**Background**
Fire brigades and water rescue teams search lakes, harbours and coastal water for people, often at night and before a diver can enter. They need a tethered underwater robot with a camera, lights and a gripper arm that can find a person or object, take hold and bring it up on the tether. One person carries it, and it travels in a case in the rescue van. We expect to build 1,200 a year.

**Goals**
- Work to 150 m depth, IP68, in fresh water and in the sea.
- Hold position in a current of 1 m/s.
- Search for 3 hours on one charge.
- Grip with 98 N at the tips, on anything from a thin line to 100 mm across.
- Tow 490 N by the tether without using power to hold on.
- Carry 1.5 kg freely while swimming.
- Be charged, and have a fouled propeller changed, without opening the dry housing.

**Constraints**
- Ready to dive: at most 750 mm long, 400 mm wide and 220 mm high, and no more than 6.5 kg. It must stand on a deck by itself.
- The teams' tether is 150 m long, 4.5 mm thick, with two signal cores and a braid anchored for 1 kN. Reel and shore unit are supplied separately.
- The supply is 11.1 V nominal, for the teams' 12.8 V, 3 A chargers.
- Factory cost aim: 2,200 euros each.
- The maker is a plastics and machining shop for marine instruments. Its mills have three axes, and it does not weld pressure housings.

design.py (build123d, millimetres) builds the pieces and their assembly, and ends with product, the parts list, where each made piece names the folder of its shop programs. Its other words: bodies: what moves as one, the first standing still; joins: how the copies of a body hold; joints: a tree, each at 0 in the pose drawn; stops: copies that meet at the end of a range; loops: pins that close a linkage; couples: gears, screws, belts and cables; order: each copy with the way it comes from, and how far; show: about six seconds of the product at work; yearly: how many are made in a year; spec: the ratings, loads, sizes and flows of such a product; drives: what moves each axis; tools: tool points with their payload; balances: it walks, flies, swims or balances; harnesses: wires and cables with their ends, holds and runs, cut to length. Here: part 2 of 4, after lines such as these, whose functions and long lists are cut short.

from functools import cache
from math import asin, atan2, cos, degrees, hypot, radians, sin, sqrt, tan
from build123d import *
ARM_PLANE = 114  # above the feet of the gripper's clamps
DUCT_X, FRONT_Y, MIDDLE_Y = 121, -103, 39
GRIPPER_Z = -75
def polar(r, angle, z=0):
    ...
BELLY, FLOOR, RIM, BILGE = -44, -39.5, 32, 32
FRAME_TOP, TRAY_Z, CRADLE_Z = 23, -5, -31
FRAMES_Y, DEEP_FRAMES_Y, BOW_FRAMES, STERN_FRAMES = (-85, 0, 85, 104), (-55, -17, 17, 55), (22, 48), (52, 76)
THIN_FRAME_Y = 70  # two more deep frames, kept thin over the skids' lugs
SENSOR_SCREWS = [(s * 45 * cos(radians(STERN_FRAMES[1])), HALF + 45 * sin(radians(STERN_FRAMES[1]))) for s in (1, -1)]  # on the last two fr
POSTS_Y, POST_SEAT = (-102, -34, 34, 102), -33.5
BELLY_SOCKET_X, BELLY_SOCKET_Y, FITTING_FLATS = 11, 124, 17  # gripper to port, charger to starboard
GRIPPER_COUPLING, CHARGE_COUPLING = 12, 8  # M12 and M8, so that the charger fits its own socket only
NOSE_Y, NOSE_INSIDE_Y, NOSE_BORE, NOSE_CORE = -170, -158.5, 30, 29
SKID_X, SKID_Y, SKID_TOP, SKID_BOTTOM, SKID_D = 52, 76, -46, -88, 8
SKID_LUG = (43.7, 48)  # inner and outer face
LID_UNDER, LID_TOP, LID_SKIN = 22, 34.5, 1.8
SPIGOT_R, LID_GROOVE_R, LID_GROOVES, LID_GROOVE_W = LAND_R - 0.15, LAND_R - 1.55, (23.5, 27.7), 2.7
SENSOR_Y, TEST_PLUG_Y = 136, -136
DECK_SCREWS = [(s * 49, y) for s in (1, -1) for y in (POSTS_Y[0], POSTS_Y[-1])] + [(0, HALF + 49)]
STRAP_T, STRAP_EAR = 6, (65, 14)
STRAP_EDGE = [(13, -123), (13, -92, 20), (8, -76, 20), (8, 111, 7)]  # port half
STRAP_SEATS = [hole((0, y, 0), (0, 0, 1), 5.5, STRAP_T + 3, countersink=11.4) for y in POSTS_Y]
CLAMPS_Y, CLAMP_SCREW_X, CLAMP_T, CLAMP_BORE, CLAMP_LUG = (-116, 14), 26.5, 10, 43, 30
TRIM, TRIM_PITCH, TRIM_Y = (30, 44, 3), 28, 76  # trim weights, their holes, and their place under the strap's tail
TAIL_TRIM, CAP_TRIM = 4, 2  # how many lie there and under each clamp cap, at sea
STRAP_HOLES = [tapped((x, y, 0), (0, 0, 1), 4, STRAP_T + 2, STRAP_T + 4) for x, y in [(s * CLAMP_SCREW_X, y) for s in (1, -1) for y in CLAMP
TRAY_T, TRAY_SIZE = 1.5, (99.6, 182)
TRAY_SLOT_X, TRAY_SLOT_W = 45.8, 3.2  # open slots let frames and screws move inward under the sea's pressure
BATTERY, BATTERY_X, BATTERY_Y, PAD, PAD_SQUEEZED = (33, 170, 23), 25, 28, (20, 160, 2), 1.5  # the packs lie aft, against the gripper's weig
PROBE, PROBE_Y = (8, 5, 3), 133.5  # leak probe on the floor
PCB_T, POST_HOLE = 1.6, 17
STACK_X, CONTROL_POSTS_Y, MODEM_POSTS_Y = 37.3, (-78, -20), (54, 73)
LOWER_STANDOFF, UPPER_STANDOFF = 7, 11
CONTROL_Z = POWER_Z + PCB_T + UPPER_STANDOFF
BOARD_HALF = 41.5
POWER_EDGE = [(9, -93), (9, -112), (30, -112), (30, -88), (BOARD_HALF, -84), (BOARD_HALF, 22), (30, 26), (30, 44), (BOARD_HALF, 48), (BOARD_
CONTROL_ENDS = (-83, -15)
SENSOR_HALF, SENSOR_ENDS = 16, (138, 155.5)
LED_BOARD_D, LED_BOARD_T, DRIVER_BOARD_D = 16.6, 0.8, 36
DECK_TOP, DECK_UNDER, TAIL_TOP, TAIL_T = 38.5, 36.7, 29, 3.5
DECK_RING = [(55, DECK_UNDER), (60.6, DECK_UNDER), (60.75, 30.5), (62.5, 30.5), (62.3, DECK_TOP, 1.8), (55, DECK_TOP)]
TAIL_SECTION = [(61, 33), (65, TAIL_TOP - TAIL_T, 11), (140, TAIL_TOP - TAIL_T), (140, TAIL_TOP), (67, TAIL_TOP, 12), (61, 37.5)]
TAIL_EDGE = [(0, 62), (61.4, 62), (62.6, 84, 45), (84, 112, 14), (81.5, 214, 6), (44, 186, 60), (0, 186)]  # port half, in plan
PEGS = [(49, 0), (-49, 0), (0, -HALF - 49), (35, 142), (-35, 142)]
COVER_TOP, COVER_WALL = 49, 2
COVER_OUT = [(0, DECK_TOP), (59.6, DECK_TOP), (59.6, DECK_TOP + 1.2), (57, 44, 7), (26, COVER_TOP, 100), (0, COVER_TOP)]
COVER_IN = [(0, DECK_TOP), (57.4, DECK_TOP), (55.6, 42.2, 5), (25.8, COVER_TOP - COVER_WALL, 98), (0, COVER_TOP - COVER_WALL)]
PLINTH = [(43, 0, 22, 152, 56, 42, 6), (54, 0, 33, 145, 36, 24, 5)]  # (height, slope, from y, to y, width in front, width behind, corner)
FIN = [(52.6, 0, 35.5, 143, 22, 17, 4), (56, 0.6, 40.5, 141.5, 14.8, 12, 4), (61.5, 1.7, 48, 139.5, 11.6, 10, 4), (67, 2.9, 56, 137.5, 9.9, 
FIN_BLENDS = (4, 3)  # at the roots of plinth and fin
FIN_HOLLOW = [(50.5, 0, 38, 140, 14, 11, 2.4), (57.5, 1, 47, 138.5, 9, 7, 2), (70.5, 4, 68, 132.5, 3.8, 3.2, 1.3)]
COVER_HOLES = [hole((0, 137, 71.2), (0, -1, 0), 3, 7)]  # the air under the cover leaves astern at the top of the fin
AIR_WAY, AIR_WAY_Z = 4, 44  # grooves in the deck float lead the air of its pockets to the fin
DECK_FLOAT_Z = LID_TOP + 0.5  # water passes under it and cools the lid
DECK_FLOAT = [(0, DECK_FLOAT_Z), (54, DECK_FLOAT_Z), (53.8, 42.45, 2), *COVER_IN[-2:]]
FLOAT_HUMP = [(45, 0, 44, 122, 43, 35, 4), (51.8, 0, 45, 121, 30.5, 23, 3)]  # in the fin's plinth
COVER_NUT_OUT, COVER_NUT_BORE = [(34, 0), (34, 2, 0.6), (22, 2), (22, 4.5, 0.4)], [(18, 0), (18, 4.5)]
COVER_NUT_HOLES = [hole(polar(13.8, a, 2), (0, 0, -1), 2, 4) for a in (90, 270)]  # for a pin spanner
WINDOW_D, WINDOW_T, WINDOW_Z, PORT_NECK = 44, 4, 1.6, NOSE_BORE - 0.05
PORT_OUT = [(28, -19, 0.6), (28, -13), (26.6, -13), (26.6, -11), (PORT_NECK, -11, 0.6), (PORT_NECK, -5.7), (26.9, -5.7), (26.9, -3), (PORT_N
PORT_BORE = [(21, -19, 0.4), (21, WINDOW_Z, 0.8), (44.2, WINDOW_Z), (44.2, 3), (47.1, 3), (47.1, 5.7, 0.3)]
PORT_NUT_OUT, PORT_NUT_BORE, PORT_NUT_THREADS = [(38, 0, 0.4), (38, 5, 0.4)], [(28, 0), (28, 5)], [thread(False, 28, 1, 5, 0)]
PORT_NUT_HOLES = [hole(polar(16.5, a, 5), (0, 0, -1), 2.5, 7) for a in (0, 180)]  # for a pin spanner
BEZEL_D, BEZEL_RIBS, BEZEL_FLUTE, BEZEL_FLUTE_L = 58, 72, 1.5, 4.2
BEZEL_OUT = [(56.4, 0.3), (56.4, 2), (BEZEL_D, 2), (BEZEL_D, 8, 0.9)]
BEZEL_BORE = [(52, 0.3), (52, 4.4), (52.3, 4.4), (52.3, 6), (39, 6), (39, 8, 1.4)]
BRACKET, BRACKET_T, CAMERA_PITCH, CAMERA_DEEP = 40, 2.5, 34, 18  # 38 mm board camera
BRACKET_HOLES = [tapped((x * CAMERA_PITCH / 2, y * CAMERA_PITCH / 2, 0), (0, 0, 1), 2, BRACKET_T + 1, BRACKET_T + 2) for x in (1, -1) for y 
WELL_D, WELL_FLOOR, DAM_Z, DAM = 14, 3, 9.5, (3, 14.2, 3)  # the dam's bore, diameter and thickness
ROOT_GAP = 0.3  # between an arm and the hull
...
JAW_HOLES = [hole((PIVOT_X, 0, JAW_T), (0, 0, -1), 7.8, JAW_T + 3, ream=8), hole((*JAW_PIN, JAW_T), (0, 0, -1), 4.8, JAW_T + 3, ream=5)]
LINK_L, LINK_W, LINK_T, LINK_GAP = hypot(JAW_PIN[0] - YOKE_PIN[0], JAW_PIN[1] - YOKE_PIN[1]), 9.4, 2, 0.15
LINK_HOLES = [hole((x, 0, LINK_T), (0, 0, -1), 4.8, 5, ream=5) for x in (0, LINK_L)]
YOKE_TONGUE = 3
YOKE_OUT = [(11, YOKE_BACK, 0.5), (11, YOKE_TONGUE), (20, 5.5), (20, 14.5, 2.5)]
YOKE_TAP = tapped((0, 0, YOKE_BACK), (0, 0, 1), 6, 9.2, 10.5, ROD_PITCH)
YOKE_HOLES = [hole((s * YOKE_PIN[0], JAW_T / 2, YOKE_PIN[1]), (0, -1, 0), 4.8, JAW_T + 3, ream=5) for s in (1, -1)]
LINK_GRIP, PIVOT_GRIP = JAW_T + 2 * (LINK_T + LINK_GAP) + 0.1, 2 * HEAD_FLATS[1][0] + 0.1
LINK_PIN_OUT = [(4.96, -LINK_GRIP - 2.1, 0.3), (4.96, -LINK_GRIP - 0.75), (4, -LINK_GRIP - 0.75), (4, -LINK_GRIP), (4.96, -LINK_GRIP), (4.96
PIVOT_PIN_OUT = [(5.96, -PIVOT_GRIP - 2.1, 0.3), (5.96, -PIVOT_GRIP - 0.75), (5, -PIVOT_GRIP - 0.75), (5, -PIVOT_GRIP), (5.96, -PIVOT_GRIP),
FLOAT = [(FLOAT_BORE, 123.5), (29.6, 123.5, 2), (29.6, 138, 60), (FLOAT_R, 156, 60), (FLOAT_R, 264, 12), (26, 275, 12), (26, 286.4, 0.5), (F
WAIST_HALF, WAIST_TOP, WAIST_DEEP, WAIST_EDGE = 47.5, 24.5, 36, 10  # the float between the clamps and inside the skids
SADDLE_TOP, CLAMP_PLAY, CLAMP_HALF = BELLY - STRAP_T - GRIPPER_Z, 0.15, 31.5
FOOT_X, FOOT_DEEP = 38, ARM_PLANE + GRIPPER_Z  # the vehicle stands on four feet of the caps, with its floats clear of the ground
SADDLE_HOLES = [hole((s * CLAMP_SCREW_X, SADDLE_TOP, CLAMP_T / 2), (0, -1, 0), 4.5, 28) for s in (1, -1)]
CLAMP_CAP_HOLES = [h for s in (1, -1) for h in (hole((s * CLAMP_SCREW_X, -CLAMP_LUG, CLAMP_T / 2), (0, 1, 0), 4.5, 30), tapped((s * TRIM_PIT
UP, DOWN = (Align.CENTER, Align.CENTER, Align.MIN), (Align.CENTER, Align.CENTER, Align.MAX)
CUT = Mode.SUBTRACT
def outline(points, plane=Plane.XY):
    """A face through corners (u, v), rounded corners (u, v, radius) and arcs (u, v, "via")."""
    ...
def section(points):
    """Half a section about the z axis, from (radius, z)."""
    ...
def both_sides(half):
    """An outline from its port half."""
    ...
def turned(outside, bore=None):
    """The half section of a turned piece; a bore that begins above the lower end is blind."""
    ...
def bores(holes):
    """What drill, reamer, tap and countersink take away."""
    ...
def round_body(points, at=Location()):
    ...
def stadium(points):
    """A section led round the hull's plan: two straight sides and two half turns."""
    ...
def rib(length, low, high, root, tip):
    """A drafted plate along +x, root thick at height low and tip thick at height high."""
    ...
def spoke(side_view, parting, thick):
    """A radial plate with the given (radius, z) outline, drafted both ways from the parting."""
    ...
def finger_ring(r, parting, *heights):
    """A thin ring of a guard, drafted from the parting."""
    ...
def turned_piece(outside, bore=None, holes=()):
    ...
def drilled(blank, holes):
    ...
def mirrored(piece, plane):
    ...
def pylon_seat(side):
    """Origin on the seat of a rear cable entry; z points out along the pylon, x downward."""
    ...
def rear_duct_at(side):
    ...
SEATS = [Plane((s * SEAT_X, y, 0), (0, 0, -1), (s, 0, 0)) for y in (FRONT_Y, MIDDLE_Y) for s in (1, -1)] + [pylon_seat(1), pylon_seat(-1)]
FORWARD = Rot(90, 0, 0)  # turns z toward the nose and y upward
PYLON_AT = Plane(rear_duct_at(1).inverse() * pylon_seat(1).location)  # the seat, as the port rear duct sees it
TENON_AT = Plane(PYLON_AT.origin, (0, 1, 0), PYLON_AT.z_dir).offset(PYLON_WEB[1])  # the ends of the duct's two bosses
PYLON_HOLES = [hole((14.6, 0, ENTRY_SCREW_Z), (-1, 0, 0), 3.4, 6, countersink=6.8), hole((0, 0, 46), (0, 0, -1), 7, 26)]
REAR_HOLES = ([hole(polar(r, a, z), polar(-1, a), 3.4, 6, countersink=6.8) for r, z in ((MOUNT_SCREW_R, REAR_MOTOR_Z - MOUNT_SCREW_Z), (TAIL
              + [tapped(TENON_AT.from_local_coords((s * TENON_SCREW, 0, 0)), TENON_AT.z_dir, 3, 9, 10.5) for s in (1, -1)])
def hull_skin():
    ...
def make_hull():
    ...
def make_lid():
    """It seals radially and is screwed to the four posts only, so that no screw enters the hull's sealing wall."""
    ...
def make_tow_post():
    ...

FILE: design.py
def strap_flat():
    with BuildSketch() as flat:
        add(outline(both_sides(STRAP_EDGE)))
        with Locations([(0, y) for y in CLAMPS_Y]):
            RectangleRounded(*STRAP_EAR, 5)
        fillet([v for v in flat.vertices() if abs(v.X) < STRAP_EDGE[0][0] + 0.01 and v.Y > CLAMPS_Y[0] and any(abs(abs(v.Y - y) - STRAP_EAR[1] / 2) < 0.01 for y in CLAMPS_Y)], 5)
    return flat.face()


def plate(flat, thickness, holes=()):
    with BuildPart() as piece:
        extrude(flat, amount=thickness, dir=(0, 0, 1))
        if holes:
            add(bores(holes), mode=CUT)
    return piece.part


def make_tow_strap():
    return plate(strap_flat(), STRAP_T, STRAP_HOLES + STRAP_SEATS)


def trim_flat():
    with BuildSketch() as flat:
        RectangleRounded(TRIM[0], TRIM[1], 3)
        with GridLocations(0, TRIM_PITCH, 1, 2):
            Circle(2.25, mode=CUT)
    return flat.face()


def make_trim_weight():
    return plate(trim_flat(), TRIM[2])


STANDOFFS = [(s * STACK_X, y) for y in CONTROL_POSTS_Y + MODEM_POSTS_Y for s in (1, -1)]


def tray_flat():
    with BuildSketch() as flat:
        RectangleRounded(*TRAY_SIZE, 3)
        with GridLocations(100, THIN_FRAME_Y + DEEP_FRAMES_Y[2], 2, 2):  # round the deep frames
            RectangleRounded(14, THIN_FRAME_Y - DEEP_FRAMES_Y[2] + 6, 1.5, mode=CUT)
        with Locations([(0, y) for y in POSTS_Y[1:3]]):
            Circle(POST_HOLE / 2, mode=CUT)
        with Locations((0, -66), (0, 0), (0, 66)):
            RectangleRounded(20, 36, 3, mode=CUT)
        with GridLocations(46, 43, 2, 4):
            RectangleRounded(16, 35, 3, mode=CUT)
        with Locations([(s * TRAY_SIZE[0] / 2, y) for s in (1, -1) for y in FRAMES_Y[:-1]]):
            SlotCenterToCenter(TRAY_SIZE[0] - 2 * TRAY_SLOT_X, TRAY_SLOT_W, mode=CUT)
        with Locations(STANDOFFS):
            Circle(2.1, mode=CUT)
    return flat.face()


def make_tray():
    return plate(tray_flat(), TRAY_T)


def pad_flat():
    with BuildSketch() as flat:
        RectangleRounded(PAD[0], PAD[1], 3)
    return flat.face()


def make_battery_pad():
    return plate(pad_flat(), PAD[2])


def make_deck_frame():
    with BuildPart() as tail:
        add(stadium(TAIL_SECTION))
        extrude(outline(both_sides(TAIL_EDGE), Plane.XY.offset(20)), amount=20, mode=Mode.INTERSECT)
    with BuildPart() as deck:
        add(stadium(DECK_RING))
        add(tail.part)
        with BuildSketch(Plane.XY.offset(DECK_UNDER)):  # tabs under the cover
            with Locations(DECK_SCREWS + PEGS):
                Circle(8.5)
        extrude(amount=DECK_TOP - DECK_UNDER)
        with Locations([(x, y, LID_TOP) for x, y in DECK_SCREWS + PEGS]):
            Cone(4, 4.1, DECK_UNDER - LID_TOP, align=UP)
        with Locations([(x, y, DECK_TOP) for x, y in DECK_SCREWS]):
            Cylinder(1.7, 5, align=DOWN, mode=CUT)
        with Locations([(x, y, DECK_TOP) for x, y in PEGS]):
            Cylinder(2.75, 5, align=DOWN, mode=CUT)
    return deck.part


def fin_sections(rows, inset=0.0):
    """Rounded, tapered plans of the fin or its plinth; with an inset, those of the hollow inside."""
    faces = []
    for k, (z, slope, y0, y1, front, back, r) in enumerate(rows):
        half = (y1 - y0) / 2 - 1.5 * inset
        plan = outline(both_sides([(front / 2 - inset, -half, r - inset), (back / 2 - inset, half, r - inset)]))
        faces.append(Pos(0, (y0 + y1) / 2, z - inset * (k in (0, len(rows) - 1))) * Rot(slope, 0, 0) * plan)
    return faces


@cache
def cover_hollow():
    with BuildPart() as hollow:
        add(stadium(COVER_IN))
        loft(fin_sections(PLINTH, COVER_WALL - 0.4))
        loft(fin_sections(FIN_HOLLOW))
    return hollow.part


def cover_moulding():
    with BuildPart() as plinth:
        loft(fin_sections(PLINTH))
        fillet(plinth.faces().sort_by(Axis.Z)[-1].edges(), 2.5)
    with BuildPart() as fin:
        loft(fin_sections(FIN))
    with BuildPart() as cover:
        add(stadium(COVER_OUT))
        for part, blend in zip((plinth.part, fin.part), FIN_BLENDS):
            add(part)
            fillet(cover.edges(Select.NEW), blend)
        add(cover_hollow(), mode=CUT)
        with Locations([(x, y, LID_TOP + 0.7) for x, y in PEGS]):  # pegs
            Cone(2.47, 2.56, 9, align=UP)
            Cone(1.4, 1.32, 7.4, align=UP, mode=CUT)
        with Locations((0, 0, 43)):  # collar that stands on the tether socket
            Cone(10.6, 10.7, 5, align=UP)
            Cone(9.15, 9.25, 6, align=UP, mode=CUT)
    return cover.part


def make_cover():
    return drilled(cover_moulding(), COVER_HOLES)


def make_deck_float():
    with BuildPart() as foam:
        add(stadium(DECK_FLOAT))
        loft(fin_sections(FLOAT_HUMP))
        with BuildSketch(Plane.XY.offset(DECK_FLOAT_Z)):  # room for all that stands on the lid
            Circle(13.3)
            with Locations([(0, y) for y in POSTS_Y]):
                Circle(8)
            with Locations(DECK_SCREWS[:4] + [peg for peg in PEGS if peg[0]]):
                Circle(9.5)
            with Locations((0, SENSOR_Y + 15), (0, TEST_PLUG_Y - 15)):
                SlotCenterToCenter(30, 22, rotation=90)
        extrude(amount=18, taper=-2, mode=CUT)
        add([Pos(-DECK_SCREWS[0][0], y, 0) * rib(2 * DECK_SCREWS[0][0], AIR_WAY_Z, 54, AIR_WAY, AIR_WAY + 1) for y in (POSTS_Y[0], 0, POSTS_Y[-1], PEGS[-1][1])], mode=CUT)
        add(Pos(0, TEST_PLUG_Y, 0) * Rot(0, 0, 90) * rib(POSTS_Y[2] - TEST_PLUG_Y, AIR_WAY_Z, 54, AIR_WAY, AIR_WAY + 1), mode=CUT)
    return foam.part


def make_cover_nut():
    return turned_piece(COVER_NUT_OUT, COVER_NUT_BORE, COVER_NUT_HOLES)


def make_skid():
    """Flat in XY with its outer side toward +z; x runs along the hull."""
    low = SKID_BOTTOM + SKID_D / 2 - SKID_TOP
    with BuildPart() as skid:
        with BuildLine() as way:
            FilletPolyline((-SKID_Y, -3), (-SKID_Y, low), (SKID_Y, low), (SKID_Y, -3), radius=20)
        rail = [(-4, -4), (-2.1, -4), (-1.9, 1.6, 1.5), (1.9, 1.6, 1.5), (2.1, -4), (4, -4), (3.8, 4, 3.5), (-3.8, 4, 3.5)]  # hollow on the inboard side
        sweep(outline(rail, Plane((-SKID_Y, -3, 0), (1, 0, 0), (0, -1, 0))), way.wire())
        with Locations((-SKID_Y, 0, -4), (SKID_Y, 0, -4)):
            Cone(5.6, 5.4, 6, align=UP)
            Cone(2.15, 2.25, 6, align=UP, mode=CUT)
        with Locations((-SKID_Y, 0, 2), (SKID_Y, 0, 2)):
            Cone(4.3, 5.3, 3, align=UP, mode=CUT)
    return skid.part


# ---------------------------------------------------------------- camera
def make_camera_port():
    return turned_piece(PORT_OUT, PORT_BORE)


def make_port_nut():
    return turned_piece(PORT_NUT_OUT, PORT_NUT_BORE, PORT_NUT_HOLES)


def make_camera_bezel():
    with BuildPart() as bezel:
        revolve(turned(BEZEL_OUT, BEZEL_BORE), Axis.Z)
        with BuildSketch(Plane.XY.offset(BEZEL_OUT[1][1])):
            with PolarLocations(BEZEL_D / 2 + 0.1, BEZEL_RIBS, 2.5):
                Circle(BEZEL_FLUTE / 2)
        extrude(amount=BEZEL_FLUTE_L, mode=CUT)
    return bezel.part


def bracket_flat():
    with BuildSketch() as flat:
        RectangleRounded(BRACKET, BRACKET, 3)
        Circle(14.15, mode=CUT)
    return flat.face()


def make_camera_bracket():
    return plate(bracket_flat(), BRACKET_T, BRACKET_HOLES)


# ---------------------------------------------------------------- thrusters
def make_cable_entry():
    return turned_piece(ENTRY_OUT, ENTRY_BORE, ENTRY_HOLES)


def make_potting_dam():
    """A foam washer that closes on the leads and keeps the epoxy in the well."""
    return ring(*DAM)


def barrel_r(z):
    """Outer radius of a vertical duct at height z."""
    crown = (DUCT_HALF ** 2 + (DUCT_R - LIP_R) ** 2) / (2 * (DUCT_R - LIP_R))
    return DUCT_R - crown + sqrt(crown ** 2 - z ** 2)


def barrel(low, high):
    return [(barrel_r(low), low), (barrel_r((low + high) / 2), (low + high) / 2, "via"), (barrel_r(high), high)]


TOWARD_HULL = Rot(0, -90, 0) * Rot(0, 0, 45)


def duct_hollows():
    """What the upper and the lower half of the mould form inside a vertical duct."""
    inner, outer = DUCT_POCKET
    with BuildPart() as upper:
        revolve(section([(0, 0), (THROAT_R - 0.2, 0), (THROAT_R, DUCT_TOP), (0, DUCT_TOP)]), Axis.Z)
        revolve(section([(inner + 0.22, DUCT_WEB[1], 0.6), (outer - 0.22, DUCT_WEB[1], 0.6), (outer, DUCT_TOP), (inner, DUCT_TOP)]), Axis.Z)
        add([Rot(0, 0, a) * Pos(28, 0, 0) * rib(5, LUG_Z - 0.3, DUCT_TOP, LUG_W, LUG_W + 0.3) for a in DUCT_SCREWS])  # notches for the guard's lugs
    with BuildPart() as lower:
        revolve(section([(0, DUCT_FOOT), (THROAT_R, DUCT_FOOT), (THROAT_R - 0.2, 0), (0, 0)]), Axis.Z)
        revolve(section([(inner, DUCT_FOOT), (outer, DUCT_FOOT), (outer - 0.15, DUCT_WEB[0], 0.6), (inner + 0.15, DUCT_WEB[0], 0.6)]), Axis.Z)
        with Locations([polar(DUCT_SCREW_R + 0.35, a, DUCT_WEB[0] - 1) for a in DUCT_SCREWS]):
            Cylinder(1.38, 4, align=UP)
    return upper.part, lower.part


def arm_hollow():
    with BuildPart() as hollow:
        add(round_body(ARM_HOLLOW, TOWARD_HULL))
        add(round_body([(0, 28), (LEAD_HOLE / 2, 28), (LEAD_HOLE / 2 + 0.2, 39), (0, 39)], Pos(0, 0, LEAD_HOLE_Z) * TOWARD_HULL))
        with Locations((-59.2, 0, 12.1)):  # keyway
            Box(8, 3.2, 4.4)
    return hollow.part


def lamp_hollow(d):
    with BuildPart() as hollow:
        add(round_body([(0, 37.5), (d / 2, 37.5), (d / 2, 46), (0, 46)], FORWARD))
        add(round_body([(0, 33.5), (LAMP_WAY[1] - 0.1, 33.5), (LAMP_WAY[1], 38), (0, 38)], Pos(-LAMP_WAY[0], 0, 0) * FORWARD * Rot(0, 0, 45)))
    return hollow.part


@cache
def duct_moulding(lamp):
    with BuildPart() as duct:
        add(round_body([(0, DUCT_FOOT), *barrel(DUCT_FOOT, DUCT_TOP), (0, DUCT_TOP)], Rot(0, 0, 100)))
        add(round_body(ARM, TOWARD_HULL))
        fillet([e for e in duct.edges(Select.LAST) if e.geom_type == GeomType.BSPLINE], 2)
        for start, end in SEAM_ARCS[lamp]:
            revolve(Rot(0, 0, start) * section(DUCT_SEAM), Axis.Z, end - start)
        add(Pos(-DUCT_X + ROOT_GAP, -(FRONT_Y if lamp else MIDDLE_Y), 0) * hull_skin(), mode=CUT)
        if lamp:  # boss for the lamp cup
            add(round_body([(0, 36), (10.7, 36), (10.5, -LAMP_Y), (0, -LAMP_Y)], FORWARD * Rot(0, 0, 45)))
            add(lamp_hollow(15), mode=CUT)
        add([*duct_hollows(), arm_hollow()], mode=CUT)
    return duct.part


def make_middle_duct():
    return drilled(duct_moulding(False), ARM_HOLES)


@cache
def make_port_front_duct():
    with BuildPart() as duct:
        add(duct_moulding(True))
        add(bores(ARM_HOLES), mode=CUT)
        with Locations(Pos(0, LAMP_Y, 0) * FORWARD):  # M16 x 1
            Cylinder(8, LAMP_HOLES[0]["tap_depth"], align=DOWN, mode=CUT)
    return duct.part


def make_starboard_front_duct():
    return mirrored(make_port_front_duct(), Plane.YZ)


def hub_hollow():
    with BuildPart() as hollow:
        revolve(section([(0, HUB_RIM), (13.1, HUB_RIM), (13, BASE_SEAT), (12.2, BASE_SEAT), (12, DOME_TOP - 2.2, 11.5), (0, DOME_TOP - 2.2)]), Axis.Z)
        add(Pos(-20, 0, 0) * rib(40, HUB_RIM, 10, 6.4, 6))  # notches for the motor's leads
    return hollow.part


def dome():
    return round_body([(0, HUB_RIM), (HUB_R - 0.25, HUB_RIM), (HUB_R, DUCT_TOP), (HUB_R - 0.3, DOME_TOP, 14.5), (0, DOME_TOP)], Rot(0, 0, 15))


def guard_moulding():
    with BuildPart() as guard_rib:
        add(spoke([(13, 14.5), (THROAT_R - 0.3, DUCT_TOP), (34.6, DUCT_TOP), (34.6, 23.5), (13, 26)], DUCT_TOP, GUARD_RIB))
        fillet(guard_rib.faces().sort_by(Axis.Z)[-1].edges().sort_by(SortBy.LENGTH)[-2:], GUARD_RIB / 2 - 0.3)
    with BuildPart() as guard:
        add(dome())
        revolve(section([(THROAT_R, DUCT_TOP), *barrel(DUCT_TOP, DUCT_HALF - 0.8), (35.2, DUCT_HALF, "via"), (34.2, DUCT_HALF - 0.8), (33.7, 22, 0.8), (THROAT_R + 0.1, 21.8, 1)]), Axis.Z)
        with PolarLocations(0, GUARD_RIBS, 30):
            add(guard_rib.part)
        add(finger_ring(TOP_RING, DUCT_TOP, *RING_Z))
        with Locations([Rot(0, 0, a) for a in DUCT_SCREWS]):  # lugs for the screws
            add(spoke([(THROAT_R + 0.15, LUG_Z), (34.9, LUG_Z), (35.05, DUCT_TOP + 0.5), (THROAT_R + 0.05, DUCT_TOP + 0.5)], DUCT_TOP + 1, LUG_W))
        add(hub_hollow(), mode=CUT)
    return guard.part


def make_guard():
    return drilled(guard_moulding(), GUARD_HOLES)


def make_lip_ring():
    with BuildPart() as ring:
        revolve(section([(THROAT_R, DUCT_FOOT), (THROAT_R + 0.1, -23, 1.5), (34.3, 0.4 - DUCT_HALF), (35.3, -DUCT_HALF, "via"), *barrel(0.8 - DUCT_HALF, DUCT_FOOT)]), Axis.Z)
        with PolarLocations(0, GUARD_RIBS, 10):  # the guard under the propeller
            add(spoke([(16.6, -24.6), (33, -24.6), (33, DUCT_FOOT), (16.6, DUCT_FOOT)], DUCT_FOOT + 1, 2))
        add([finger_ring(r, DUCT_FOOT, -25, DUCT_FOOT) for r in LIP_RINGS])
        with Locations([polar(DUCT_SCREW_R, a, LIP_SEAT) for a in DUCT_SCREWS]):
            Cone(2.1, 2, 4, align=DOWN, mode=CUT)
            Cylinder(1.1, 2, align=UP, mode=CUT)
    return ring.part


def pod_body(inset=0.0):
    return Solid.make_loft([Pos(0, y, 0) * FORWARD * Wire.make_ellipse(a - inset, b - inset - 0.001) for y, a, b in POD])


def pod_saddle():
    return round_body([(0, -DUCT_HALF), *[(p[0] + 0.05, *p[1:]) for p in barrel(-DUCT_HALF, DUCT_HALF)], (0, DUCT_HALF)], Rot(0, 0, 90))


def pod_outlet():
    return Solid.extrude(outline(both_sides(POD_OUTLET), Plane.XY.offset(12)), (0, 0, 12))


def pod_moulding():
    with BuildPart() as pod:
        add(pod_body())
        add(pod_body(POD_WALL), mode=CUT)
        add([pod_saddle(), pod_outlet()], mode=CUT)
    return pod.part


def make_lamp_pod():
    return drilled(pod_moulding(), POD_HOLES)


def make_lamp_cup():
    return turned_piece(CUP_OUT, CUP_BORE, CUP_HOLES)


def make_reflector():
    return turned_piece(REFLECTOR_OUT, REFLECTOR_BORE)


def make_lamp_bezel():
    return turned_piece(LAMP_BEZEL_OUT, LAMP_BEZEL_BORE)


def pylon_body(inset=0.0):
    return Solid.make_loft([Pos(0, 0, t) * Rot(0, 0, 90) * Wire.make_ellipse(a - inset, b - inset) for t, a, b in PYLON])


def pylon_root():
    """The hull, as the port pylon sees it."""
    return Pos(0, 0, ROOT_GAP) * pylon_seat(1).location.inverse() * hull_skin()


def pylon_saddle():
    return round_body(REAR_OUT, Pos(0, 0, -0.03) * PYLON_AT.location.inverse())

@cache
def pylon_moulding():
    """A shell between hull and duct, with a socket for the cable entry and a web that the duct is screwed to."""
    with BuildPart() as pockets:
        add(pylon_body(PYLON_WALL))
        add(round_body([(0, -14), (12.9, -14), (13.7, 54), (0, 54)]), mode=CUT)
        add(Pos(-30, 0, 0) * rib(60, -14, 54, 19, 25), mode=CUT)
        with BuildSketch(Plane.XY.offset(-14)):  # ribs that carry the pegs
            SlotCenterPoint((0, 0), (0, PYLON_PEGS_Y[0]), PYLON_PEG[0] + 0.3)
        extrude(amount=68, taper=-0.55, mode=CUT)
    with BuildPart() as pylon:
        add(pylon_body())
        add(pockets.part, mode=CUT)
        add(round_body([(0, -12), (11.35, -12), (11.02, PYLON_WEB[0]), (0, PYLON_WEB[0])], Rot(0, 0, 45)), mode=CUT)
        add(round_body([(0, PYLON_WEB[1]), (11, PYLON_WEB[1]), (11.4, 50), (0, 50)], Rot(0, 0, 45)), mode=CUT)
        with Locations(PYLON_AT.location.inverse() * TENON_AT.location):
            with Locations((TENON_SCREW, 0), (-TENON_SCREW, 0)):
                Cylinder(1.7, 10, mode=CUT)
        add(pylon_root(), mode=CUT)
        add(pylon_saddle(), mode=CUT)
        with Locations([(0, y, -PYLON_PEG[1]) for y in PYLON_PEGS_Y]):
            Cone(PYLON_PEG[0] / 2 - 0.04, PYLON_PEG[0] / 2 + 0.02, PYLON_PEG[1] + 1, align=UP)
    return pylon.part


def make_port_pylon():
    return drilled(pylon_moulding(), PYLON_HOLES)


def make_starboard_pylon():
    return mirrored(make_port_pylon(), Plane.XZ)


def rear_duct_moulding():
    with BuildPart() as duct:
        revolve(section(REAR_OUT), Axis.Z)
        with BuildSketch(TENON_AT):
            with Locations((TENON_SCREW, 0), (-TENON_SCREW, 0)):
                Circle(TENON / 2)
        extrude(amount=14)
        revolve(section(REAR_IN), Axis.Z, mode=CUT)
        with Locations([Rot(0, 0, a) * Pos(38.72, 0, 0) * Rot(0, -0.6, 0) for a in MOUNT_ARMS]):  # seats for the motor mount
            add(rib(MOUNT_R - 38.9, REAR_MOTOR_Z - MOUNT_LUG[0], -39, LUG_W + 0.3, LUG_W + 1), mode=CUT)
    return duct.part


def make_rear_duct():
    return drilled(rear_duct_moulding(), REAR_HOLES)


def mount_moulding():
    low, high = MOUNT_LUG
    with BuildPart() as mount:
        add(dome())
        with Locations([Rot(0, 0, a) for a in MOUNT_ARMS]):
            add(spoke([(13, low), (32.5, low), (32.5, high - 0.5), (13, 26)], DUCT_TOP, 3))
            add(spoke([(30.8, low), (MOUNT_R - 0.1, low), (MOUNT_R, DUCT_TOP), (MOUNT_R - 0.1, high), (30.8, high), (30.5, DUCT_TOP)], DUCT_TOP, LUG_W))
        with Locations([Rot(0, 0, a + 60) for a in MOUNT_ARMS]):  # ribs that stiffen the finger rings
            add(spoke([(13, 15.5), (REAR_RINGS[1], 18.8), (REAR_RINGS[1], 21.5), (13, 25)], DUCT_TOP, 2.4))
        add([finger_ring(r, DUCT_TOP, *RING_Z) for r in REAR_RINGS])
        add(hub_hollow(), mode=CUT)
    return mount.part


def make_rear_motor_mount():
    return drilled(mount_moulding(), MOUNT_HOLES)


def tail_guard_moulding():
    """The guard behind a drive propeller; its screws lie in the plane z = 0."""
    inner, outer = REAR_RINGS
    with BuildPart() as guard:
        add([finger_ring(r, 0, -2, 0, 2) for r in REAR_RINGS])
        with Locations([Rot(0, 0, a) for a in MOUNT_ARMS]):
            add(spoke([(inner, -1.6), (31, -1.6), (31, 1.6), (inner, 1.6)], 0, 3))
            add(spoke([(29.7, -3.5), (41, -3.5), (41, 3.5), (29.7, 3.5), (29.6, 0)], 0, LUG_W))
        with Locations([Rot(0, 0, a + 60) for a in MOUNT_ARMS]):
            add(spoke([(inner, -1.6), (outer, -1.6), (outer, 1.6), (inner, 1.6)], 0, 2.4))
        add(round_body([(0, -5), (TAIL_GUARD_R - 0.1, -5), (TAIL_GUARD_R, 0), (TAIL_GUARD_R - 0.1, 5), (0, 5)], Rot(0, 0, 45)), mode=Mode.INTERSECT)
    return guard.part


def make_tail_guard():
    return drilled(tail_guard_moulding(), TAIL_GUARD_HOLES)


def make_motor_base():
    return turned_piece(BASE_OUT, BASE_BORE, BASE_HOLES)


def make_rotor_bell():
    return turned_piece(BELL_OUT, BELL_BORE, BELL_HOLES)


def make_rotor_shaft():
    return turned_piece(SHAFT_OUT)


def blade_plane(r, angle):
    return Plane(Pos(r, 0, BLADE_Z) * Rot(angle, 0, 0) * Plane.YZ.location)


def cone_hollow():
    """The room in a tail cone, less the two bosses round its screw wells."""
    with BuildPart() as hollow:
        add(round_body(CONE_HOLLOW, Rot(0, 0, 60)))
        with BuildSketch(Plane.XY.offset(BELL_FACE)):
            with PolarLocations(PROP_SCREW_R + 5, 2):
                SlotCenterToCenter(10, 7.4)
        extrude(amount=-30, taper=-0.8, mode=CUT)
    return hollow.part


@cache
def propeller(rear):
    """A right-handed propeller whose hub surrounds the rotor."""
    rows, tip = (DRIVE_BLADE, DRIVE_TIP_R) if rear else (LIFT_BLADE, LIFT_TIP_R)
    e = BLADE_EDGE / 2
    with BuildPart() as blade:
        loft([outline([(-c / 2, -e), (0, -t / 2, "via"), (c / 2, -e), (c / 2, e), (0, t / 2, "via"), (-c / 2, e)], blade_plane(r, a)) for r, c, a, t in rows])
        add(round_body([(HUB_R - 0.6, -30), (tip, -30), (tip, 10), (HUB_R - 0.6, 10)], Rot(0, 0, 180)), mode=Mode.INTERSECT)
    with BuildPart() as prop:
        add(round_body([*PROP_HUB[:3], *TAIL_CONE, (0, BELL_FACE), PROP_HUB[-1]] if rear else PROP_HUB, Rot(0, 0, 60)))
        with PolarLocations(0, BLADES):
            add(blade.part)
        if rear:
            add(cone_hollow(), mode=CUT)
        else:
            with BuildSketch(Plane.XY.offset(BELL_FACE)):  # cored beside the screw bosses
                for a in (90, 270):
                    SlotArc(Edge.make_three_point_arc(polar(8.2, a - 42), polar(8.2, a), polar(8.2, a + 42)), 5.2)
            extrude(amount=-3.8, taper=2, mode=CUT)
        deep = 28 if rear else 7
        with Locations([polar(PROP_SCREW_R, a, PROP_SEAT) for a in (0, 180)]):  # wells for the key
            Cone(2.2 + 0.015 * deep, 2.2, deep, align=DOWN, mode=CUT)
            Cylinder(1.1, 3, align=UP, mode=CUT)
    return prop.part


def make_right_lift_propeller():
    return propeller(False)


def make_left_lift_propeller():
    return mirrored(propeller(False), Plane.XZ)


def make_right_drive_propeller():
    return propeller(True)


def make_left_drive_propeller():
    return mirrored(propeller(True), Plane.XZ)


# ---------------------------------------------------------------- gripper
def make_gripper_tube():
    return turned_piece(TUBE_OUT, TUBE_BORE, TUBE_HOLES)


def make_rear_cap():
    return turned_piece(REAR_CAP_OUT, REAR_CAP_BORE, REAR_CAP_HOLES)


def make_front_cap():
    return turned_piece(FRONT_CAP_OUT, FRONT_CAP_BORE, FRONT_CAP_HOLES)


def make_seal_cover():
    return turned_piece(SEAL_COVER_OUT, SEAL_COVER_BORE)


def make_gearmotor_mount():
    return turned_piece(MOTOR_MOUNT_OUT, MOTOR_MOUNT_BORE, MOTOR_MOUNT_HOLES)


def make_drive_housing():
    return turned_piece(HOUSING_OUT, HOUSING_BORE, HOUSING_HOLES)


def make_coupling():
    return turned_piece(COUPLING_OUT, COUPLING_BORE, COUPLING_HOLES)


def make_lead_screw():
    with BuildPart() as screw:
        revolve(turned(SCREW_OUT), Axis.Z)
        with Locations((SCREW_FLAT[0] + 2, 0, SCREW_FLAT[1])):
            Box(4, 8, 12, align=DOWN, mode=CUT)
    return screw.part


def make_drive_nut():
    return turned_piece(NUT_OUT, NUT_BORE, NUT_HOLES)


def make_push_rod():
    return turned_piece(ROD_OUT)


def head_plan():
    """The head seen from above, (x, z): two ears with a notch between them."""
    tip = PIVOT_Z + EAR_R
    return outline(both_sides([(PIVOT_X + EAR_R, HEAD_Z - 1), (PIVOT_X + EAR_R, tip - 0.2, EAR_R - 0.5), (PIVOT_X - EAR_R, tip - 0.2, EAR_R - 0.5), (PIVOT_X - EAR_R, HEAD_NOTCH, 3.2)]))


def make_jaw_head():
    with BuildPart() as head:
        revolve(turned(HEAD_OUT, HEAD_BORE), Axis.Z)
        for half, z in HEAD_FLATS:
            with Locations((0, half + 15, z), (0, -half - 15, z)):
                Box(60, 30, 40, align=UP, mode=CUT)
        with Locations((0, 0, HEAD_SLOT[1])):
            Box(60, HEAD_SLOT[0], 40, align=UP, mode=CUT)
        extrude(Plane.XZ * head_plan(), amount=30, both=True, mode=Mode.INTERSECT)
        with Locations([Pos(s * PIVOT_X, 0, PIVOT_Z) * Rot(90, 0, 0) for s in (1, -1)]):
            Cylinder(3, 30, mode=CUT)
        add(bores(HEAD_HOLES), mode=CUT)
    return head.part


def jaw_flat():
    with BuildSketch() as flat:
        add(outline(JAW_EDGE))
        for at, r in (((PIVOT_X, 0), EAR_R), (JAW_PIN, 5), (JAW_TIP, TIP_R)):
            with Locations(at):
                Circle(r)
        for window in JAW_WINDOWS:
            add(outline(window), mode=CUT)
    return flat.face()


def make_jaw():
    return plate(jaw_flat(), JAW_T, JAW_HOLES)


def link_flat():
    with BuildSketch() as flat:
        with Locations((LINK_L / 2, 0)):
            SlotCenterToCenter(LINK_L, LINK_W)
    return flat.face()


def make_link():
    return plate(link_flat(), LINK_T, LINK_HOLES)


def make_link_pin():
    return turned_piece(LINK_PIN_OUT)


def make_pivot_pin():
    return turned_piece(PIVOT_PIN_OUT)


def make_yoke():
    with BuildPart() as yoke:
        revolve(turned(YOKE_OUT), Axis.Z)
        with Locations([(0, s * (JAW_T / 2 + 5), YOKE_TONGUE) for s in (1, -1)]):
            Box(30, 10, 20, align=UP, mode=CUT)
        add(bores([*YOKE_HOLES, YOKE_TAP]), mode=CUT)
    return yoke.part


def saddle_flat():
    with BuildSketch() as flat:
        add(outline(both_sides([(CLAMP_HALF, 0.6, 1), (CLAMP_HALF, SADDLE_TOP, 1)])))
        with Locations((0, -CLAMP_PLAY)):
            Circle(CLAMP_BORE / 2 + CLAMP_PLAY, mode=CUT)
    return flat.face()


def make_saddle():
    return plate(saddle_flat(), CLAMP_T, SADDLE_HOLES)


def clamp_cap_flat():
    with BuildSketch() as flat:
        add(outline(both_sides([(CLAMP_HALF, -CLAMP_LUG, 1.2), (CLAMP_HALF + 1, -FOOT_DEEP, 1.5), (FOOT_X + 1, -FOOT_DEEP, 1.5), (CLAMP_HALF, -0.6, 1)])))
        with Locations((0, CLAMP_PLAY)):
            Circle(CLAMP_BORE / 2 + CLAMP_PLAY, mode=CUT)
    return flat.face()


def make_clamp_cap():
    return plate(clamp_cap_flat(), CLAMP_T, CLAMP_CAP_HOLES)


def make_float_half():
    with BuildPart() as half:
        revolve(section(FLOAT), Axis.Z, 180)
    return half.part


def make_waist_float():
    """The port one of two like blocks that meet round the tube."""
    with BuildPart() as half:
        with BuildSketch(Plane.YZ):
            with Locations(((WAIST_TOP - WAIST_DEEP) / 2, 0)):
                RectangleRounded(WAIST_TOP + WAIST_DEEP, WAIST_ENDS[1] - WAIST_ENDS[0] - 0.4, 2)
        extrude(amount=WAIST_HALF, taper=1)
        extrude(outline([(0, WAIST_TOP + 1), (WAIST_HALF - 0.1, WAIST_TOP + 1, WAIST_EDGE), (WAIST_HALF - 0.1, -WAIST_DEEP - 1, WAIST_EDGE / 2), (0, -WAIST_DEEP - 1)]), amount=100, both=True, mode=Mode.INTERSECT)
        Cylinder(TUBE_WAIST / 2 + 0.1, 200, rotation=(0, 0, 180), mode=CUT)
        with BuildSketch(Plane.YZ):  # room for the trim weights under the clamp caps
            with Locations([(-CLAMP_LUG - 9, y - sum(CLAMPS_Y) / 2) for y in CLAMPS_Y]):
                RectangleRounded(20, TRIM[0] + 2, 1)
        extrude(amount=TRIM[1] / 2 + 0.6, taper=1, mode=CUT)
    return half.part


# ---------------------------------------------------------------- bare boards
def power_flat():
    with BuildSketch() as flat:
        add(outline(both_sides([(x, y, 1.5) for x, y in POWER_EDGE])))
        with Locations([(0, y) for y in POSTS_Y[1:3]]):
            Circle(POST_HOLE / 2, mode=CUT)
    return flat.face()


def control_flat():
    with BuildSketch() as flat:
        add(outline(both_sides([(BOARD_HALF, y, 3) for y in CONTROL_ENDS])))
        with Locations((0, POSTS_Y[1])):
            Circle(POST_HOLE / 2, mode=CUT)
    return flat.face()


def sensor_flat():
    return outline(both_sides([(SENSOR_HALF, y, 2) for y in SENSOR_ENDS]))


def round_flat(d):
    return Face(Wire.make_circle(d / 2))


def bare_board(flat, holes=(), d=3.2, thickness=PCB_T):
    with BuildPart() as board:
        extrude(flat, amount=thickness, dir=(0, 0, 1))
        if holes:
            with Locations(holes):
                Hole(d / 2)
    return board.part


def make_power_board():
    return bare_board(power_flat(), STANDOFFS)


def make_control_board():
    return bare_board(control_flat(), STANDOFFS[:4])


def make_sensor_board():
    return bare_board(sensor_flat(), SENSOR_SCREWS)


def make_lamp_board():
    return bare_board(round_flat(LED_BOARD_D), thickness=LED_BOARD_T)


def make_gripper_board():
    return bare_board(round_flat(DRIVER_BOARD_D), [(MOTOR_TAG_X, 0), (-MOTOR_TAG_X, 0)], 3.4)


# ---------------------------------------------------------------- bought parts
def screw(d, length, head_d, head_h, dome=0.0, key=0.0, pointed=False):
    """A screw with its head on z = 0; key: the hexagon socket, else a cross recess."""
    tip = [(0.1 * d, -length), (d / 2, 0.8 * d - length)] if pointed else [(0.38 * d, -length), (d / 2, 0.12 * d - length)]
    with BuildPart() as part:
        revolve(section([(0, -length), *tip, (d / 2, 0), (head_d / 2, 0), (head_d / 2, head_h, dome or 0.1 * d), (0, head_h)]), Axis.Z)
        with BuildSketch(Plane.XY.offset(head_h)):
            if key:
                RegularPolygon(key / 2, 6, major_radius=False)
            else:
                Rectangle(head_d / 2, d / 4)
                Rectangle(d / 4, head_d / 2)
        extrude(amount=-0.55 * head_h, mode=CUT)
    return part.part


def countersunk(d, length, key):
    with BuildPart() as part:
        revolve(section([(0, -length), (0.4 * d, -length), (d / 2, 0.1 * d - length), (d / 2, -0.62 * d), (1.12 * d, 0), (0, 0)]), Axis.Z)
        with BuildSketch():
            RegularPolygon(key / 2, 6, major_radius=False)
        extrude(amount=-0.43 * d, mode=CUT)
    return part.part


def set_screw(d, length):
    with BuildPart() as part:
        revolve(turned([(d, -length, 0.12 * d), (d, 0)]), Axis.Z)
        with BuildSketch():
            RegularPolygon(d / 4, 6, major_radius=False)
        extrude(amount=-0.4 * length, mode=CUT)
    return part.part


def hexagon(flats, low, high):
    with BuildPart() as part:
        with BuildSketch(Plane.XY.offset(low)):
            RegularPolygon(flats / 2, 6, major_radius=False)
        extrude(amount=high - low)
        revolve(turned([(1.17 * flats, low, 0.08 * flats), (1.17 * flats, high, 0.08 * flats)]), Axis.Z, mode=Mode.INTERSECT)
    return part.part


def nut(d, flats, height, collar=0.0):
    """collar: the height over a nylon insert."""
    with BuildPart() as part:
        add(hexagon(flats, 0, height))
        if collar:
            revolve(turned([(0.94 * flats, height), (0.8 * flats, collar)]), Axis.Z)
        Hole(d / 2)
    return part.part


def ring(bore, outside, height):
    return turned_piece([(outside, 0), (outside, height)], [(bore, 0), (bore, height)])


def o_ring(bore, cord):
    with BuildPart() as part:
        Torus((bore + cord) / 2, cord / 2)
    return part.part


def e_clip(groove, outside, thick):
    with BuildPart() as part:
        with BuildSketch():
            Circle(outside / 2)
            Circle(groove / 2, mode=CUT)
            add(outline([(0, -0.42 * groove), (outside, -0.7 * groove), (outside, 0.7 * groove), (0, 0.42 * groove)]), mode=CUT)
        extrude(amount=thick)
    return part.part


def make_lid_seal():
    """An O-ring as it lies in the lid's groove."""
    return stadium([(LID_GROOVE_R - 0.2, 0), (LID_GROOVE_R + 0.8, -1, "via"), (LID_GROOVE_R + 1.8, 0), (LID_GROOVE_R + 0.8, 1, "via")])


def make_x_ring():
    with BuildPart() as part:
        with BuildSketch(Plane.XZ):
            with Locations((4.78, 0)):
                RectangleRounded(1.78, 1.78, 0.3)
                with PolarLocations(1.4, 4):
                    Circle(0.7, mode=CUT)
        revolve(axis=Axis.Z)
    return part.part


def make_standoff():
    with BuildPart() as part:
        add(hexagon(5.5, 0, UPPER_STANDOFF))
        Cylinder(1.5, 6, align=DOWN)
        with Locations((0, 0, UPPER_STANDOFF)):
            Cylinder(1.5, 6, align=DOWN, mode=CUT)
    return part.part


def bulkhead(length, head, bore=0.0, above=None):
    """An M10 x 1 fitting: its hexagon stands on z = 0 with an O-ring groove under it."""
    with BuildPart() as part:
        add(hexagon(FITTING_FLATS, 0, head))
        revolve(section([(5.5, 0), (7.5, 0), (7.5, 1.15), (5.5, 1.15)]), Axis.Z, mode=CUT)
        revolve(turned([(10, -length, 0.6), (10, 0)]), Axis.Z)
        if above:
            revolve(turned([(above[0], head), (above[0], above[1], 0.8)]), Axis.Z)
        if bore:
            Hole(bore / 2)
    return part.part


def make_depth_sensor():
    with BuildPart() as part:
        add(bulkhead(12, 6))
        with Locations((0, 0, 6)):
            Cylinder(1.7, 2, align=DOWN, mode=CUT)
    return part.part


def belly_socket(coupling, contacts):
    with BuildPart() as part:
        add(bulkhead(11, 4, above=(coupling, 11)))
        with Locations((0, 0, 11)):
            with PolarLocations(0.21 * coupling, contacts):
                Cylinder(0.5, 5, align=DOWN, mode=CUT)
    return part.part


def make_gripper_plug():
    """An angled plug; it screws onto the socket at z = 0 and its cable leaves along +y."""
    with BuildPart() as part:
        revolve(turned([(16, 0, 0.6), (16, 9, 0.6), (13, 9), (13, 27, 2)]), Axis.Z)
        with Locations(Pos(0, 0, 20) * Rot(-90, 0, 0)):
            Cone(5.5, 3.6, 22, align=UP)
        Cylinder(GRIPPER_COUPLING / 2, 7, align=UP, mode=CUT)
    return part.part


SOCKET_TOP, PLUG_Z, PLUG_H, PLUG_MOUTH = 26, 19, 26.5, 4  # above the lid; the plug's ring seats on the socket's shoulder, and the tether bends over its rounded mouth


def make_tether_socket():
    with BuildPart() as part:
        revolve(turned([(14, -11, 0.6), (14, 0), (18, 0), (18, PLUG_Z, 0.3), (14, PLUG_Z), (14, SOCKET_TOP, 0.5)]), Axis.Z)
        add(hexagon(22, 0, 8.5))
        revolve(section([(8, 0), (10, 0), (10, 1.15), (8, 1.15)]), Axis.Z, mode=CUT)
        with Locations((0, 0, SOCKET_TOP)):
            with GridLocations(3.9, 3.9, 2, 2):
                Cylinder(0.5, 5, align=DOWN, mode=CUT)
    return part.part


def make_tether_plug():
    with BuildPart() as part:
        revolve(turned([(19, 0, 0.4), (19, 9, 0.8), (13, 9), (13, 16), (15, 16, 0.5), (15, PLUG_H, 0.8)]), Axis.Z)
        with PolarLocations(9.8, 18):
            Cylinder(0.7, 9, align=UP, mode=CUT)
        with Locations((7.5, 0, 10), (-7.5, 0, 10)):  # spanner flats
            Box(4, 10, 5, align=UP, mode=CUT)
        Cylinder(7, SOCKET_TOP - PLUG_Z + 0.3, align=UP, mode=CUT)
        revolve(section([(0, PLUG_H - PLUG_MOUTH), (2.5, PLUG_H - PLUG_MOUTH), (2.5, PLUG_H, PLUG_MOUTH - 0.2), (8, PLUG_H), (8, PLUG_H + 1), (0, PLUG_H + 1)]), Axis.Z, mode=CUT)
    return part.part


def make_charge_cap():
    with BuildPart() as part:
        revolve(turned([(12, 0, 0.5), (12, 10, 1)]), Axis.Z)
        with PolarLocations(6.3, 12):
            Cylinder(0.7, 10, align=UP, mode=CUT)
        Cylinder(CHARGE_COUPLING / 2, 7, align=UP, mode=CUT)
    return part.part


def make_leak_probe():
    with BuildPart() as part:
        Box(*PROBE, align=UP)
    return part.part


def make_stator():
    """Twelve wound teeth in epoxy; the leads leave the potted cap."""
    with BuildPart() as part:
        revolve(turned([(20, -12.7, 1), (20, STACK[0]), (STATOR_D, STACK[0]), (STATOR_D, STACK[1]), (20, STACK[1]), (20, 5), (STATOR_D, 5), (STATOR_D, 10)], [(8, -12.7), (8, 10)]), Axis.Z)
        with BuildSketch(Plane.XY.offset(-13)):
            with PolarLocations(9.5, 12, 15):
                Rectangle(5, 1)
        extrude(amount=17, mode=CUT)
    return part.part


def make_magnet_ring():
    with BuildPart() as part:
        revolve(turned([(RING_D, z) for z in RING_ENDS], [(RING_BORE, RING_ENDS[0]), (RING_BORE, STACK[0]), (22.8, STACK[0]), (22.8, STACK[1]), (RING_BORE, STACK[1]), (RING_BORE, RING_ENDS[1])]), Axis.Z)
        with BuildSketch(Plane.XY.offset(STACK[0])):  # gaps between the fourteen magnets
            with PolarLocations(11.4, 14, 10):
                Rectangle(2, 1)
        extrude(amount=STACK[1] - STACK[0], mode=CUT)
    return part.part


def make_collar():
    with BuildPart() as part:
        revolve(turned([(10, 0, 0.3), (10, 5, 0.3)], [(4, 0), (4, 5)]), Axis.Z)
        with Locations(Pos(0, 0, 2.5) * Rot(0, 90, 0)):
            Cylinder(1.5, 6, align=UP, mode=CUT)
    return part.part


def make_battery():
    with BuildPart() as part:
        Box(*BATTERY, align=UP)
        fillet(part.edges().filter_by(Axis.Y), 4)
    return part.part


def make_camera():
    """Lens, sensor board and encoder board on four spacers that stand on z = 0."""
    with BuildPart() as part:
        with BuildSketch(Plane.XY.offset(-9.6), Plane.XY.offset(-CAMERA_DEEP)):
            RectangleRounded(38, 38, 2)
        extrude(amount=PCB_T)
        revolve(turned([(18, -17), (18, -9.6), (17, -9.6), (17, 3), (14, 3), (14, 9), (19, 9), (19, 14, 0.6), (13, 14), (7, 15.2)]), Axis.Z)
        with GridLocations(CAMERA_PITCH, CAMERA_PITCH, 2, 2):
            Cylinder(1.8, CAMERA_DEEP, align=DOWN)
            Cylinder(1.1, CAMERA_DEEP, align=DOWN, mode=CUT)
        with Locations((7, 12, -CAMERA_DEEP), (-7, 12, -CAMERA_DEEP)):  # two JST GH sockets
            Box(8.3, 4.3, 4.2, align=DOWN)
    return part.part


def make_modem():
    pitch = MODEM_POSTS_Y[1] - MODEM_POSTS_Y[0]
    with BuildPart() as part:
        with BuildSketch():
            RectangleRounded(2 * BOARD_HALF, pitch + 9, 2)
            with GridLocations(2 * STACK_X, pitch, 2, 2):
                Circle(1.6, mode=CUT)
        extrude(amount=PCB_T)
        for x, y, size in ((0, 3, (12, 12, 1.5)), (20, 5, (13, 9, 4.5)), (-20, 5, (10, 8, 4.5)), (20, -11.5, (8.3, 5, 4.3)), (-20, -11.5, (8.3, 5, 4.3))):  # chip, transformers, JST GH sockets
            with Locations((x, y, PCB_T)):
                Box(*size, align=UP)
    return part.part


def make_gearmotor():
    with BuildPart() as part:
        revolve(turned([(11.5, -MOTOR_LONG - 2), (11.5, -MOTOR_LONG), (27.7, -MOTOR_LONG, 1), (27.7, -41), (27, -41), (27, -40.5), (28, -40.5), (28, 0, 0.4), (16, 0), (16, 2.5)], [(6.2, -7), (6.2, 2.5)]), Axis.Z)
        with PolarLocations(MOTOR_PCD / 2, 4, 45):
            Cylinder(1.5, 7, align=DOWN, mode=CUT)
        with Locations((MOTOR_TAG_X, 0, -MOTOR_LONG), (-MOTOR_TAG_X, 0, -MOTOR_LONG)):
            Box(0.5, 3.2, 6, align=DOWN)
    return part.part


def make_gearmotor_shaft():
    with BuildPart() as part:
        revolve(turned([(6, -7), (6, 20, 0.4)]), Axis.Z)
        with Locations((SCREW_FLAT[0] + 2, 0, 5)):
            Box(4, 8, 15, align=UP, mode=CUT)
    return part.part


def make_thrust_race():
    """The housing washer of a thrust ball bearing, with the ball cage on it."""
    return turned_piece([(THRUST[1], 0), (THRUST[1], 1.5), (14.5, 1.5), (14.5, 3.5)], [(8.2, 0), (8.2, 1.5), (9.5, 1.5), (9.5, 3.5)])


# ---------------------------------------------------------------- where the pieces stand
V = Pos(0, 0, ARM_PLANE)
FLIP, QUARTER_TURN, HALF_TURN, OUTWARD = Rot(180, 0, 0), Rot(0, 0, 90), Rot(0, 0, 180), Rot(0, 90, 0)
NOSE = V * Pos(0, NOSE_Y, 0) * FORWARD
CAMERA_Z = NOSE_Y - NOSE_INSIDE_Y - BRACKET_T
ENTRIES = [V * seat.location for seat in SEATS]  # front, middle, rear; port before starboard
DUCTS = [V * Pos(DUCT_X, FRONT_Y, 0), V * Pos(-DUCT_X, FRONT_Y, 0), V * Pos(DUCT_X, MIDDLE_Y, 0), V * Pos(-DUCT_X, MIDDLE_Y, 0) * HALF_TURN]
REARS = [V * rear_duct_at(1), V * rear_duct_at(-1)]
MOTORS = [DUCTS[0], DUCTS[1] * HALF_TURN, *DUCTS[2:], *(duct * Pos(0, 0, REAR_MOTOR_Z) * FLIP for duct in REARS)]
LAMPS = [duct * Pos(0, LAMP_Y, 0) * FORWARD * Rot(0, 0, turn) for duct, turn in zip(DUCTS, (90, -90))]
SKIDS = [V * Plane((s * SKID_X, 0, SKID_TOP), (0, s, 0), (s, 0, 0)).location for s in (1, -1)]
LID = V * Pos(0, 0, LID_TOP)
BELLY_SOCKET, CHARGE_SOCKET = (V * Pos(s * BELLY_SOCKET_X, BELLY_SOCKET_Y, BELLY) * FLIP for s in (1, -1))
MODEM = V * Pos(0, sum(MODEM_POSTS_Y) / 2, CONTROL_Z)
BATTERY_Z = CRADLE_Z + PAD_SQUEEZED
G = V * Pos(0, 0, GRIPPER_Z) * FORWARD
FRONT_CAP, REAR_CAP, GEARMOTOR = G * Pos(0, 0, TUBE_FRONT), G * Pos(0, 0, TUBE_REAR) * FLIP, G * Pos(0, 0, MOTOR_FACE)

GLAND = REAR_CAP * Pos(0, 0, GLAND_SEAT)
TRIM_SEATS = [(V * Pos(0, TRIM_Y, BELLY - STRAP_T) * FLIP, TAIL_TRIM)] + [(V * Pos(0, y, GRIPPER_Z - CLAMP_LUG) * FLIP * QUARTER_TURN, CAP_TRIM) for y in CLAMPS_Y]
TRIM_HEADS = [seat * Pos(0, e * TRIM_PITCH / 2, count * TRIM[2]) for seat, count in TRIM_SEATS for e in (1, -1)]
HANDS = [G * turn * Pos(0, 0, PIVOT_Z) * Rot(90, 0, 0) for turn in (Rot(0, 0, 0), HALF_TURN)]  # x outward, y forward
LINK_ANGLE = degrees(atan2(JAW_PIN[1] - YOKE_PIN[1], JAW_PIN[0] - YOKE_PIN[0]))


def pin_at(x, ahead, grip):
    return V * Pos(x, -PIVOT_Z - ahead, GRIPPER_Z + grip / 2 - 0.05)


PIVOT_PINS = [pin_at(s * PIVOT_X, 0, PIVOT_GRIP) * Rot(0, 0, 90) for s in (1, -1)]
LINK_PINS = [pin_at(s * x, ahead, LINK_GRIP) * Rot(0, 0, 90) for x, ahead in (YOKE_PIN, JAW_PIN) for s in (1, -1)]


def rod_travel(opening):
    """How far the rod stands ahead of its drawn place when each jaw is opened by this many radians."""
    u, v = JAW_PIN[0] - PIVOT_X, JAW_PIN[1]
    x, ahead = PIVOT_X + u * cos(opening) + v * sin(opening), v * cos(opening) - u * sin(opening)
    return ahead - sqrt(LINK_L ** 2 - (x - YOKE_PIN[0]) ** 2) - YOKE_PIN[1]


TIP_ARM = hypot(JAW_TIP[0] - PIVOT_X, JAW_TIP[1])
ROD_SHUT = rod_travel(asin((TIP_R - PIVOT_X) / TIP_ARM) - asin((JAW_TIP[0] - PIVOT_X) / TIP_ARM))  # the tips meet
ROD_OPEN = TUBE_FRONT + CAP_BACK - NUT_FRONT - BUFFER[2]  # the nut's buffer meets the front cap

if __name__ == "__main__":
    def each(piece, places):
        return [place * piece for place in places]

    assembly = Compound(children=[
        V * make_hull(),  # Hull-1
        V * make_lid(),  # Lid-1
        *each(make_lid_seal(), [V * Pos(0, 0, z + LID_GROOVE_W / 2) for z in LID_GROOVES]),  # Lid seal
        *each(make_tow_post(), [V * Pos(0, y, 0) for y in POSTS_Y]),  # Tow post
        *each(o_ring(9.5, 1.5), [V * Pos(0, y, z) for z in (-41.6, 27) for y in POSTS_Y]),  # Post seal
        V * Pos(0, 0, BELLY - STRAP_T) * make_tow_strap(),  # Tow strap-1
        *each(countersunk(5, 14, 3), [V * Pos(0, y, BELLY - STRAP_T + 0.1) * FLIP for y in POSTS_Y]),  # Strap screw
        *each(make_trim_weight(), [seat * Pos(0, 0, k * TRIM[2]) for seat, count in TRIM_SEATS for k in range(count)]),  # Trim weight
        *each(screw(4, 16, 7.6, 2.2, 1.8, 2.5), TRIM_HEADS[:2]),  # Trim screw
        *each(screw(4, 12, 7.6, 2.2, 1.8, 2.5), TRIM_HEADS[2:]),  # Sea trim screw
        *each(ring(5.3, 15, 1), [LID * Pos(0, y, 0) for y in POSTS_Y]),  # Post washer
        *each(screw(5, 10, 9.5, 2.75, 2.3, 3), [LID * Pos(0, y, 1) for y in POSTS_Y]),  # Post screw
        LID * make_tether_socket(),  # Tether socket-1
        LID * Pos(0, 0, 0.575) * o_ring(16, 1.5),  # Socket seal-1
        LID * Pos(0, 0, PLUG_Z) * make_tether_plug(),  # Tether plug-1
        LID * Pos(0, SENSOR_Y, 0) * make_depth_sensor(),  # Depth sensor-1
        LID * Pos(0, TEST_PLUG_Y, 0) * bulkhead(9, 5),  # Test plug-1
        BELLY_SOCKET * QUARTER_TURN * belly_socket(GRIPPER_COUPLING, 4),  # Belly socket-1
        CHARGE_SOCKET * QUARTER_TURN * belly_socket(CHARGE_COUPLING, 3),  # Charge socket-1
        CHARGE_SOCKET * Pos(0, 0, 4) * make_charge_cap(),  # Charge cap-1
        BELLY_SOCKET * Pos(0, 0, 4) * make_gripper_plug(),  # Gripper plug-1
        GLAND * bulkhead(8, 5, 4.5, (13, 16)),  # Gripper gland-1
        *each(o_ring(11, 1.5), [p * Pos(0, 0, 0.575) for p in (LID * Pos(0, SENSOR_Y, 0), LID * Pos(0, TEST_PLUG_Y, 0), BELLY_SOCKET, GLAND, CHARGE_SOCKET)]),  # Fitting seal
        V * make_deck_frame(),  # Deck frame-1
        *each(screw(3, 10, 5.6, 2.4, 1.3), [V * Pos(x, y, DECK_TOP) for x, y in DECK_SCREWS]),  # Deck screw
        V * make_cover(),  # Cover-1
        V * make_deck_float(),  # Deck float-1
        V * Pos(0, 0, COVER_TOP) * make_cover_nut(),  # Cover nut-1
        *each(make_skid(), SKIDS),  # Skid
        *each(screw(4, 16, 7.6, 2.2, 1.8, 2.5), [skid * Pos(e * SKID_Y, 0, 2) for skid in SKIDS for e in (1, -1)]),  # Skid screw
        *each(nut(4, 7, 3.2, 5), [skid * Pos(e * SKID_Y, 0, SKID_LUG[0] - SKID_X) * FLIP for skid in SKIDS for e in (1, -1)]),  # Skid nut
        NOSE * make_camera_port(),  # Camera port-1
        NOSE * Pos(0, 0, -4.35) * o_ring(26.5, 2),  # Port seal-1
        NOSE * Pos(0, 0, WINDOW_Z) * turned_piece([(WINDOW_D, 0, 0.3), (WINDOW_D, WINDOW_T, 0.3)]),  # Camera window-1
        NOSE * Pos(0, 0, 4.3) * o_ring(43.5, 2),  # Window seal-1
        NOSE * Pos(0, 0, WINDOW_Z + WINDOW_T) * ring(40, WINDOW_D, 0.5),  # Window gasket-1
        NOSE * make_camera_bezel(),  # Camera bezel-1
        NOSE * Pos(0, 0, CAMERA_Z) * make_camera_bracket(),  # Camera bracket-1
        NOSE * Pos(0, 0, CAMERA_Z) * FLIP * make_port_nut(),  # Port nut-1
        NOSE * Pos(0, 0, CAMERA_Z) * make_camera(),  # Camera-1
        *each(screw(2, 20, 3.8, 2, key=1.5), [NOSE * Pos(h["at"]) * Pos(0, 0, CAMERA_Z - CAMERA_DEEP) * FLIP for h in BRACKET_HOLES]),  # Camera screw
        *each(make_battery(), [V * Pos(s * BATTERY_X, BATTERY_Y, BATTERY_Z) for s in (1, -1)]),  # Battery
        *each(make_battery_pad(), [V * Pos(s * (BATTERY_X - 1), BATTERY_Y, z) for z in (CRADLE_Z, TRAY_Z - PAD[2]) for s in (1, -1)]),  # Battery pad
        V * Pos(0, 0, TRAY_Z) * make_tray(),  # Tray-1
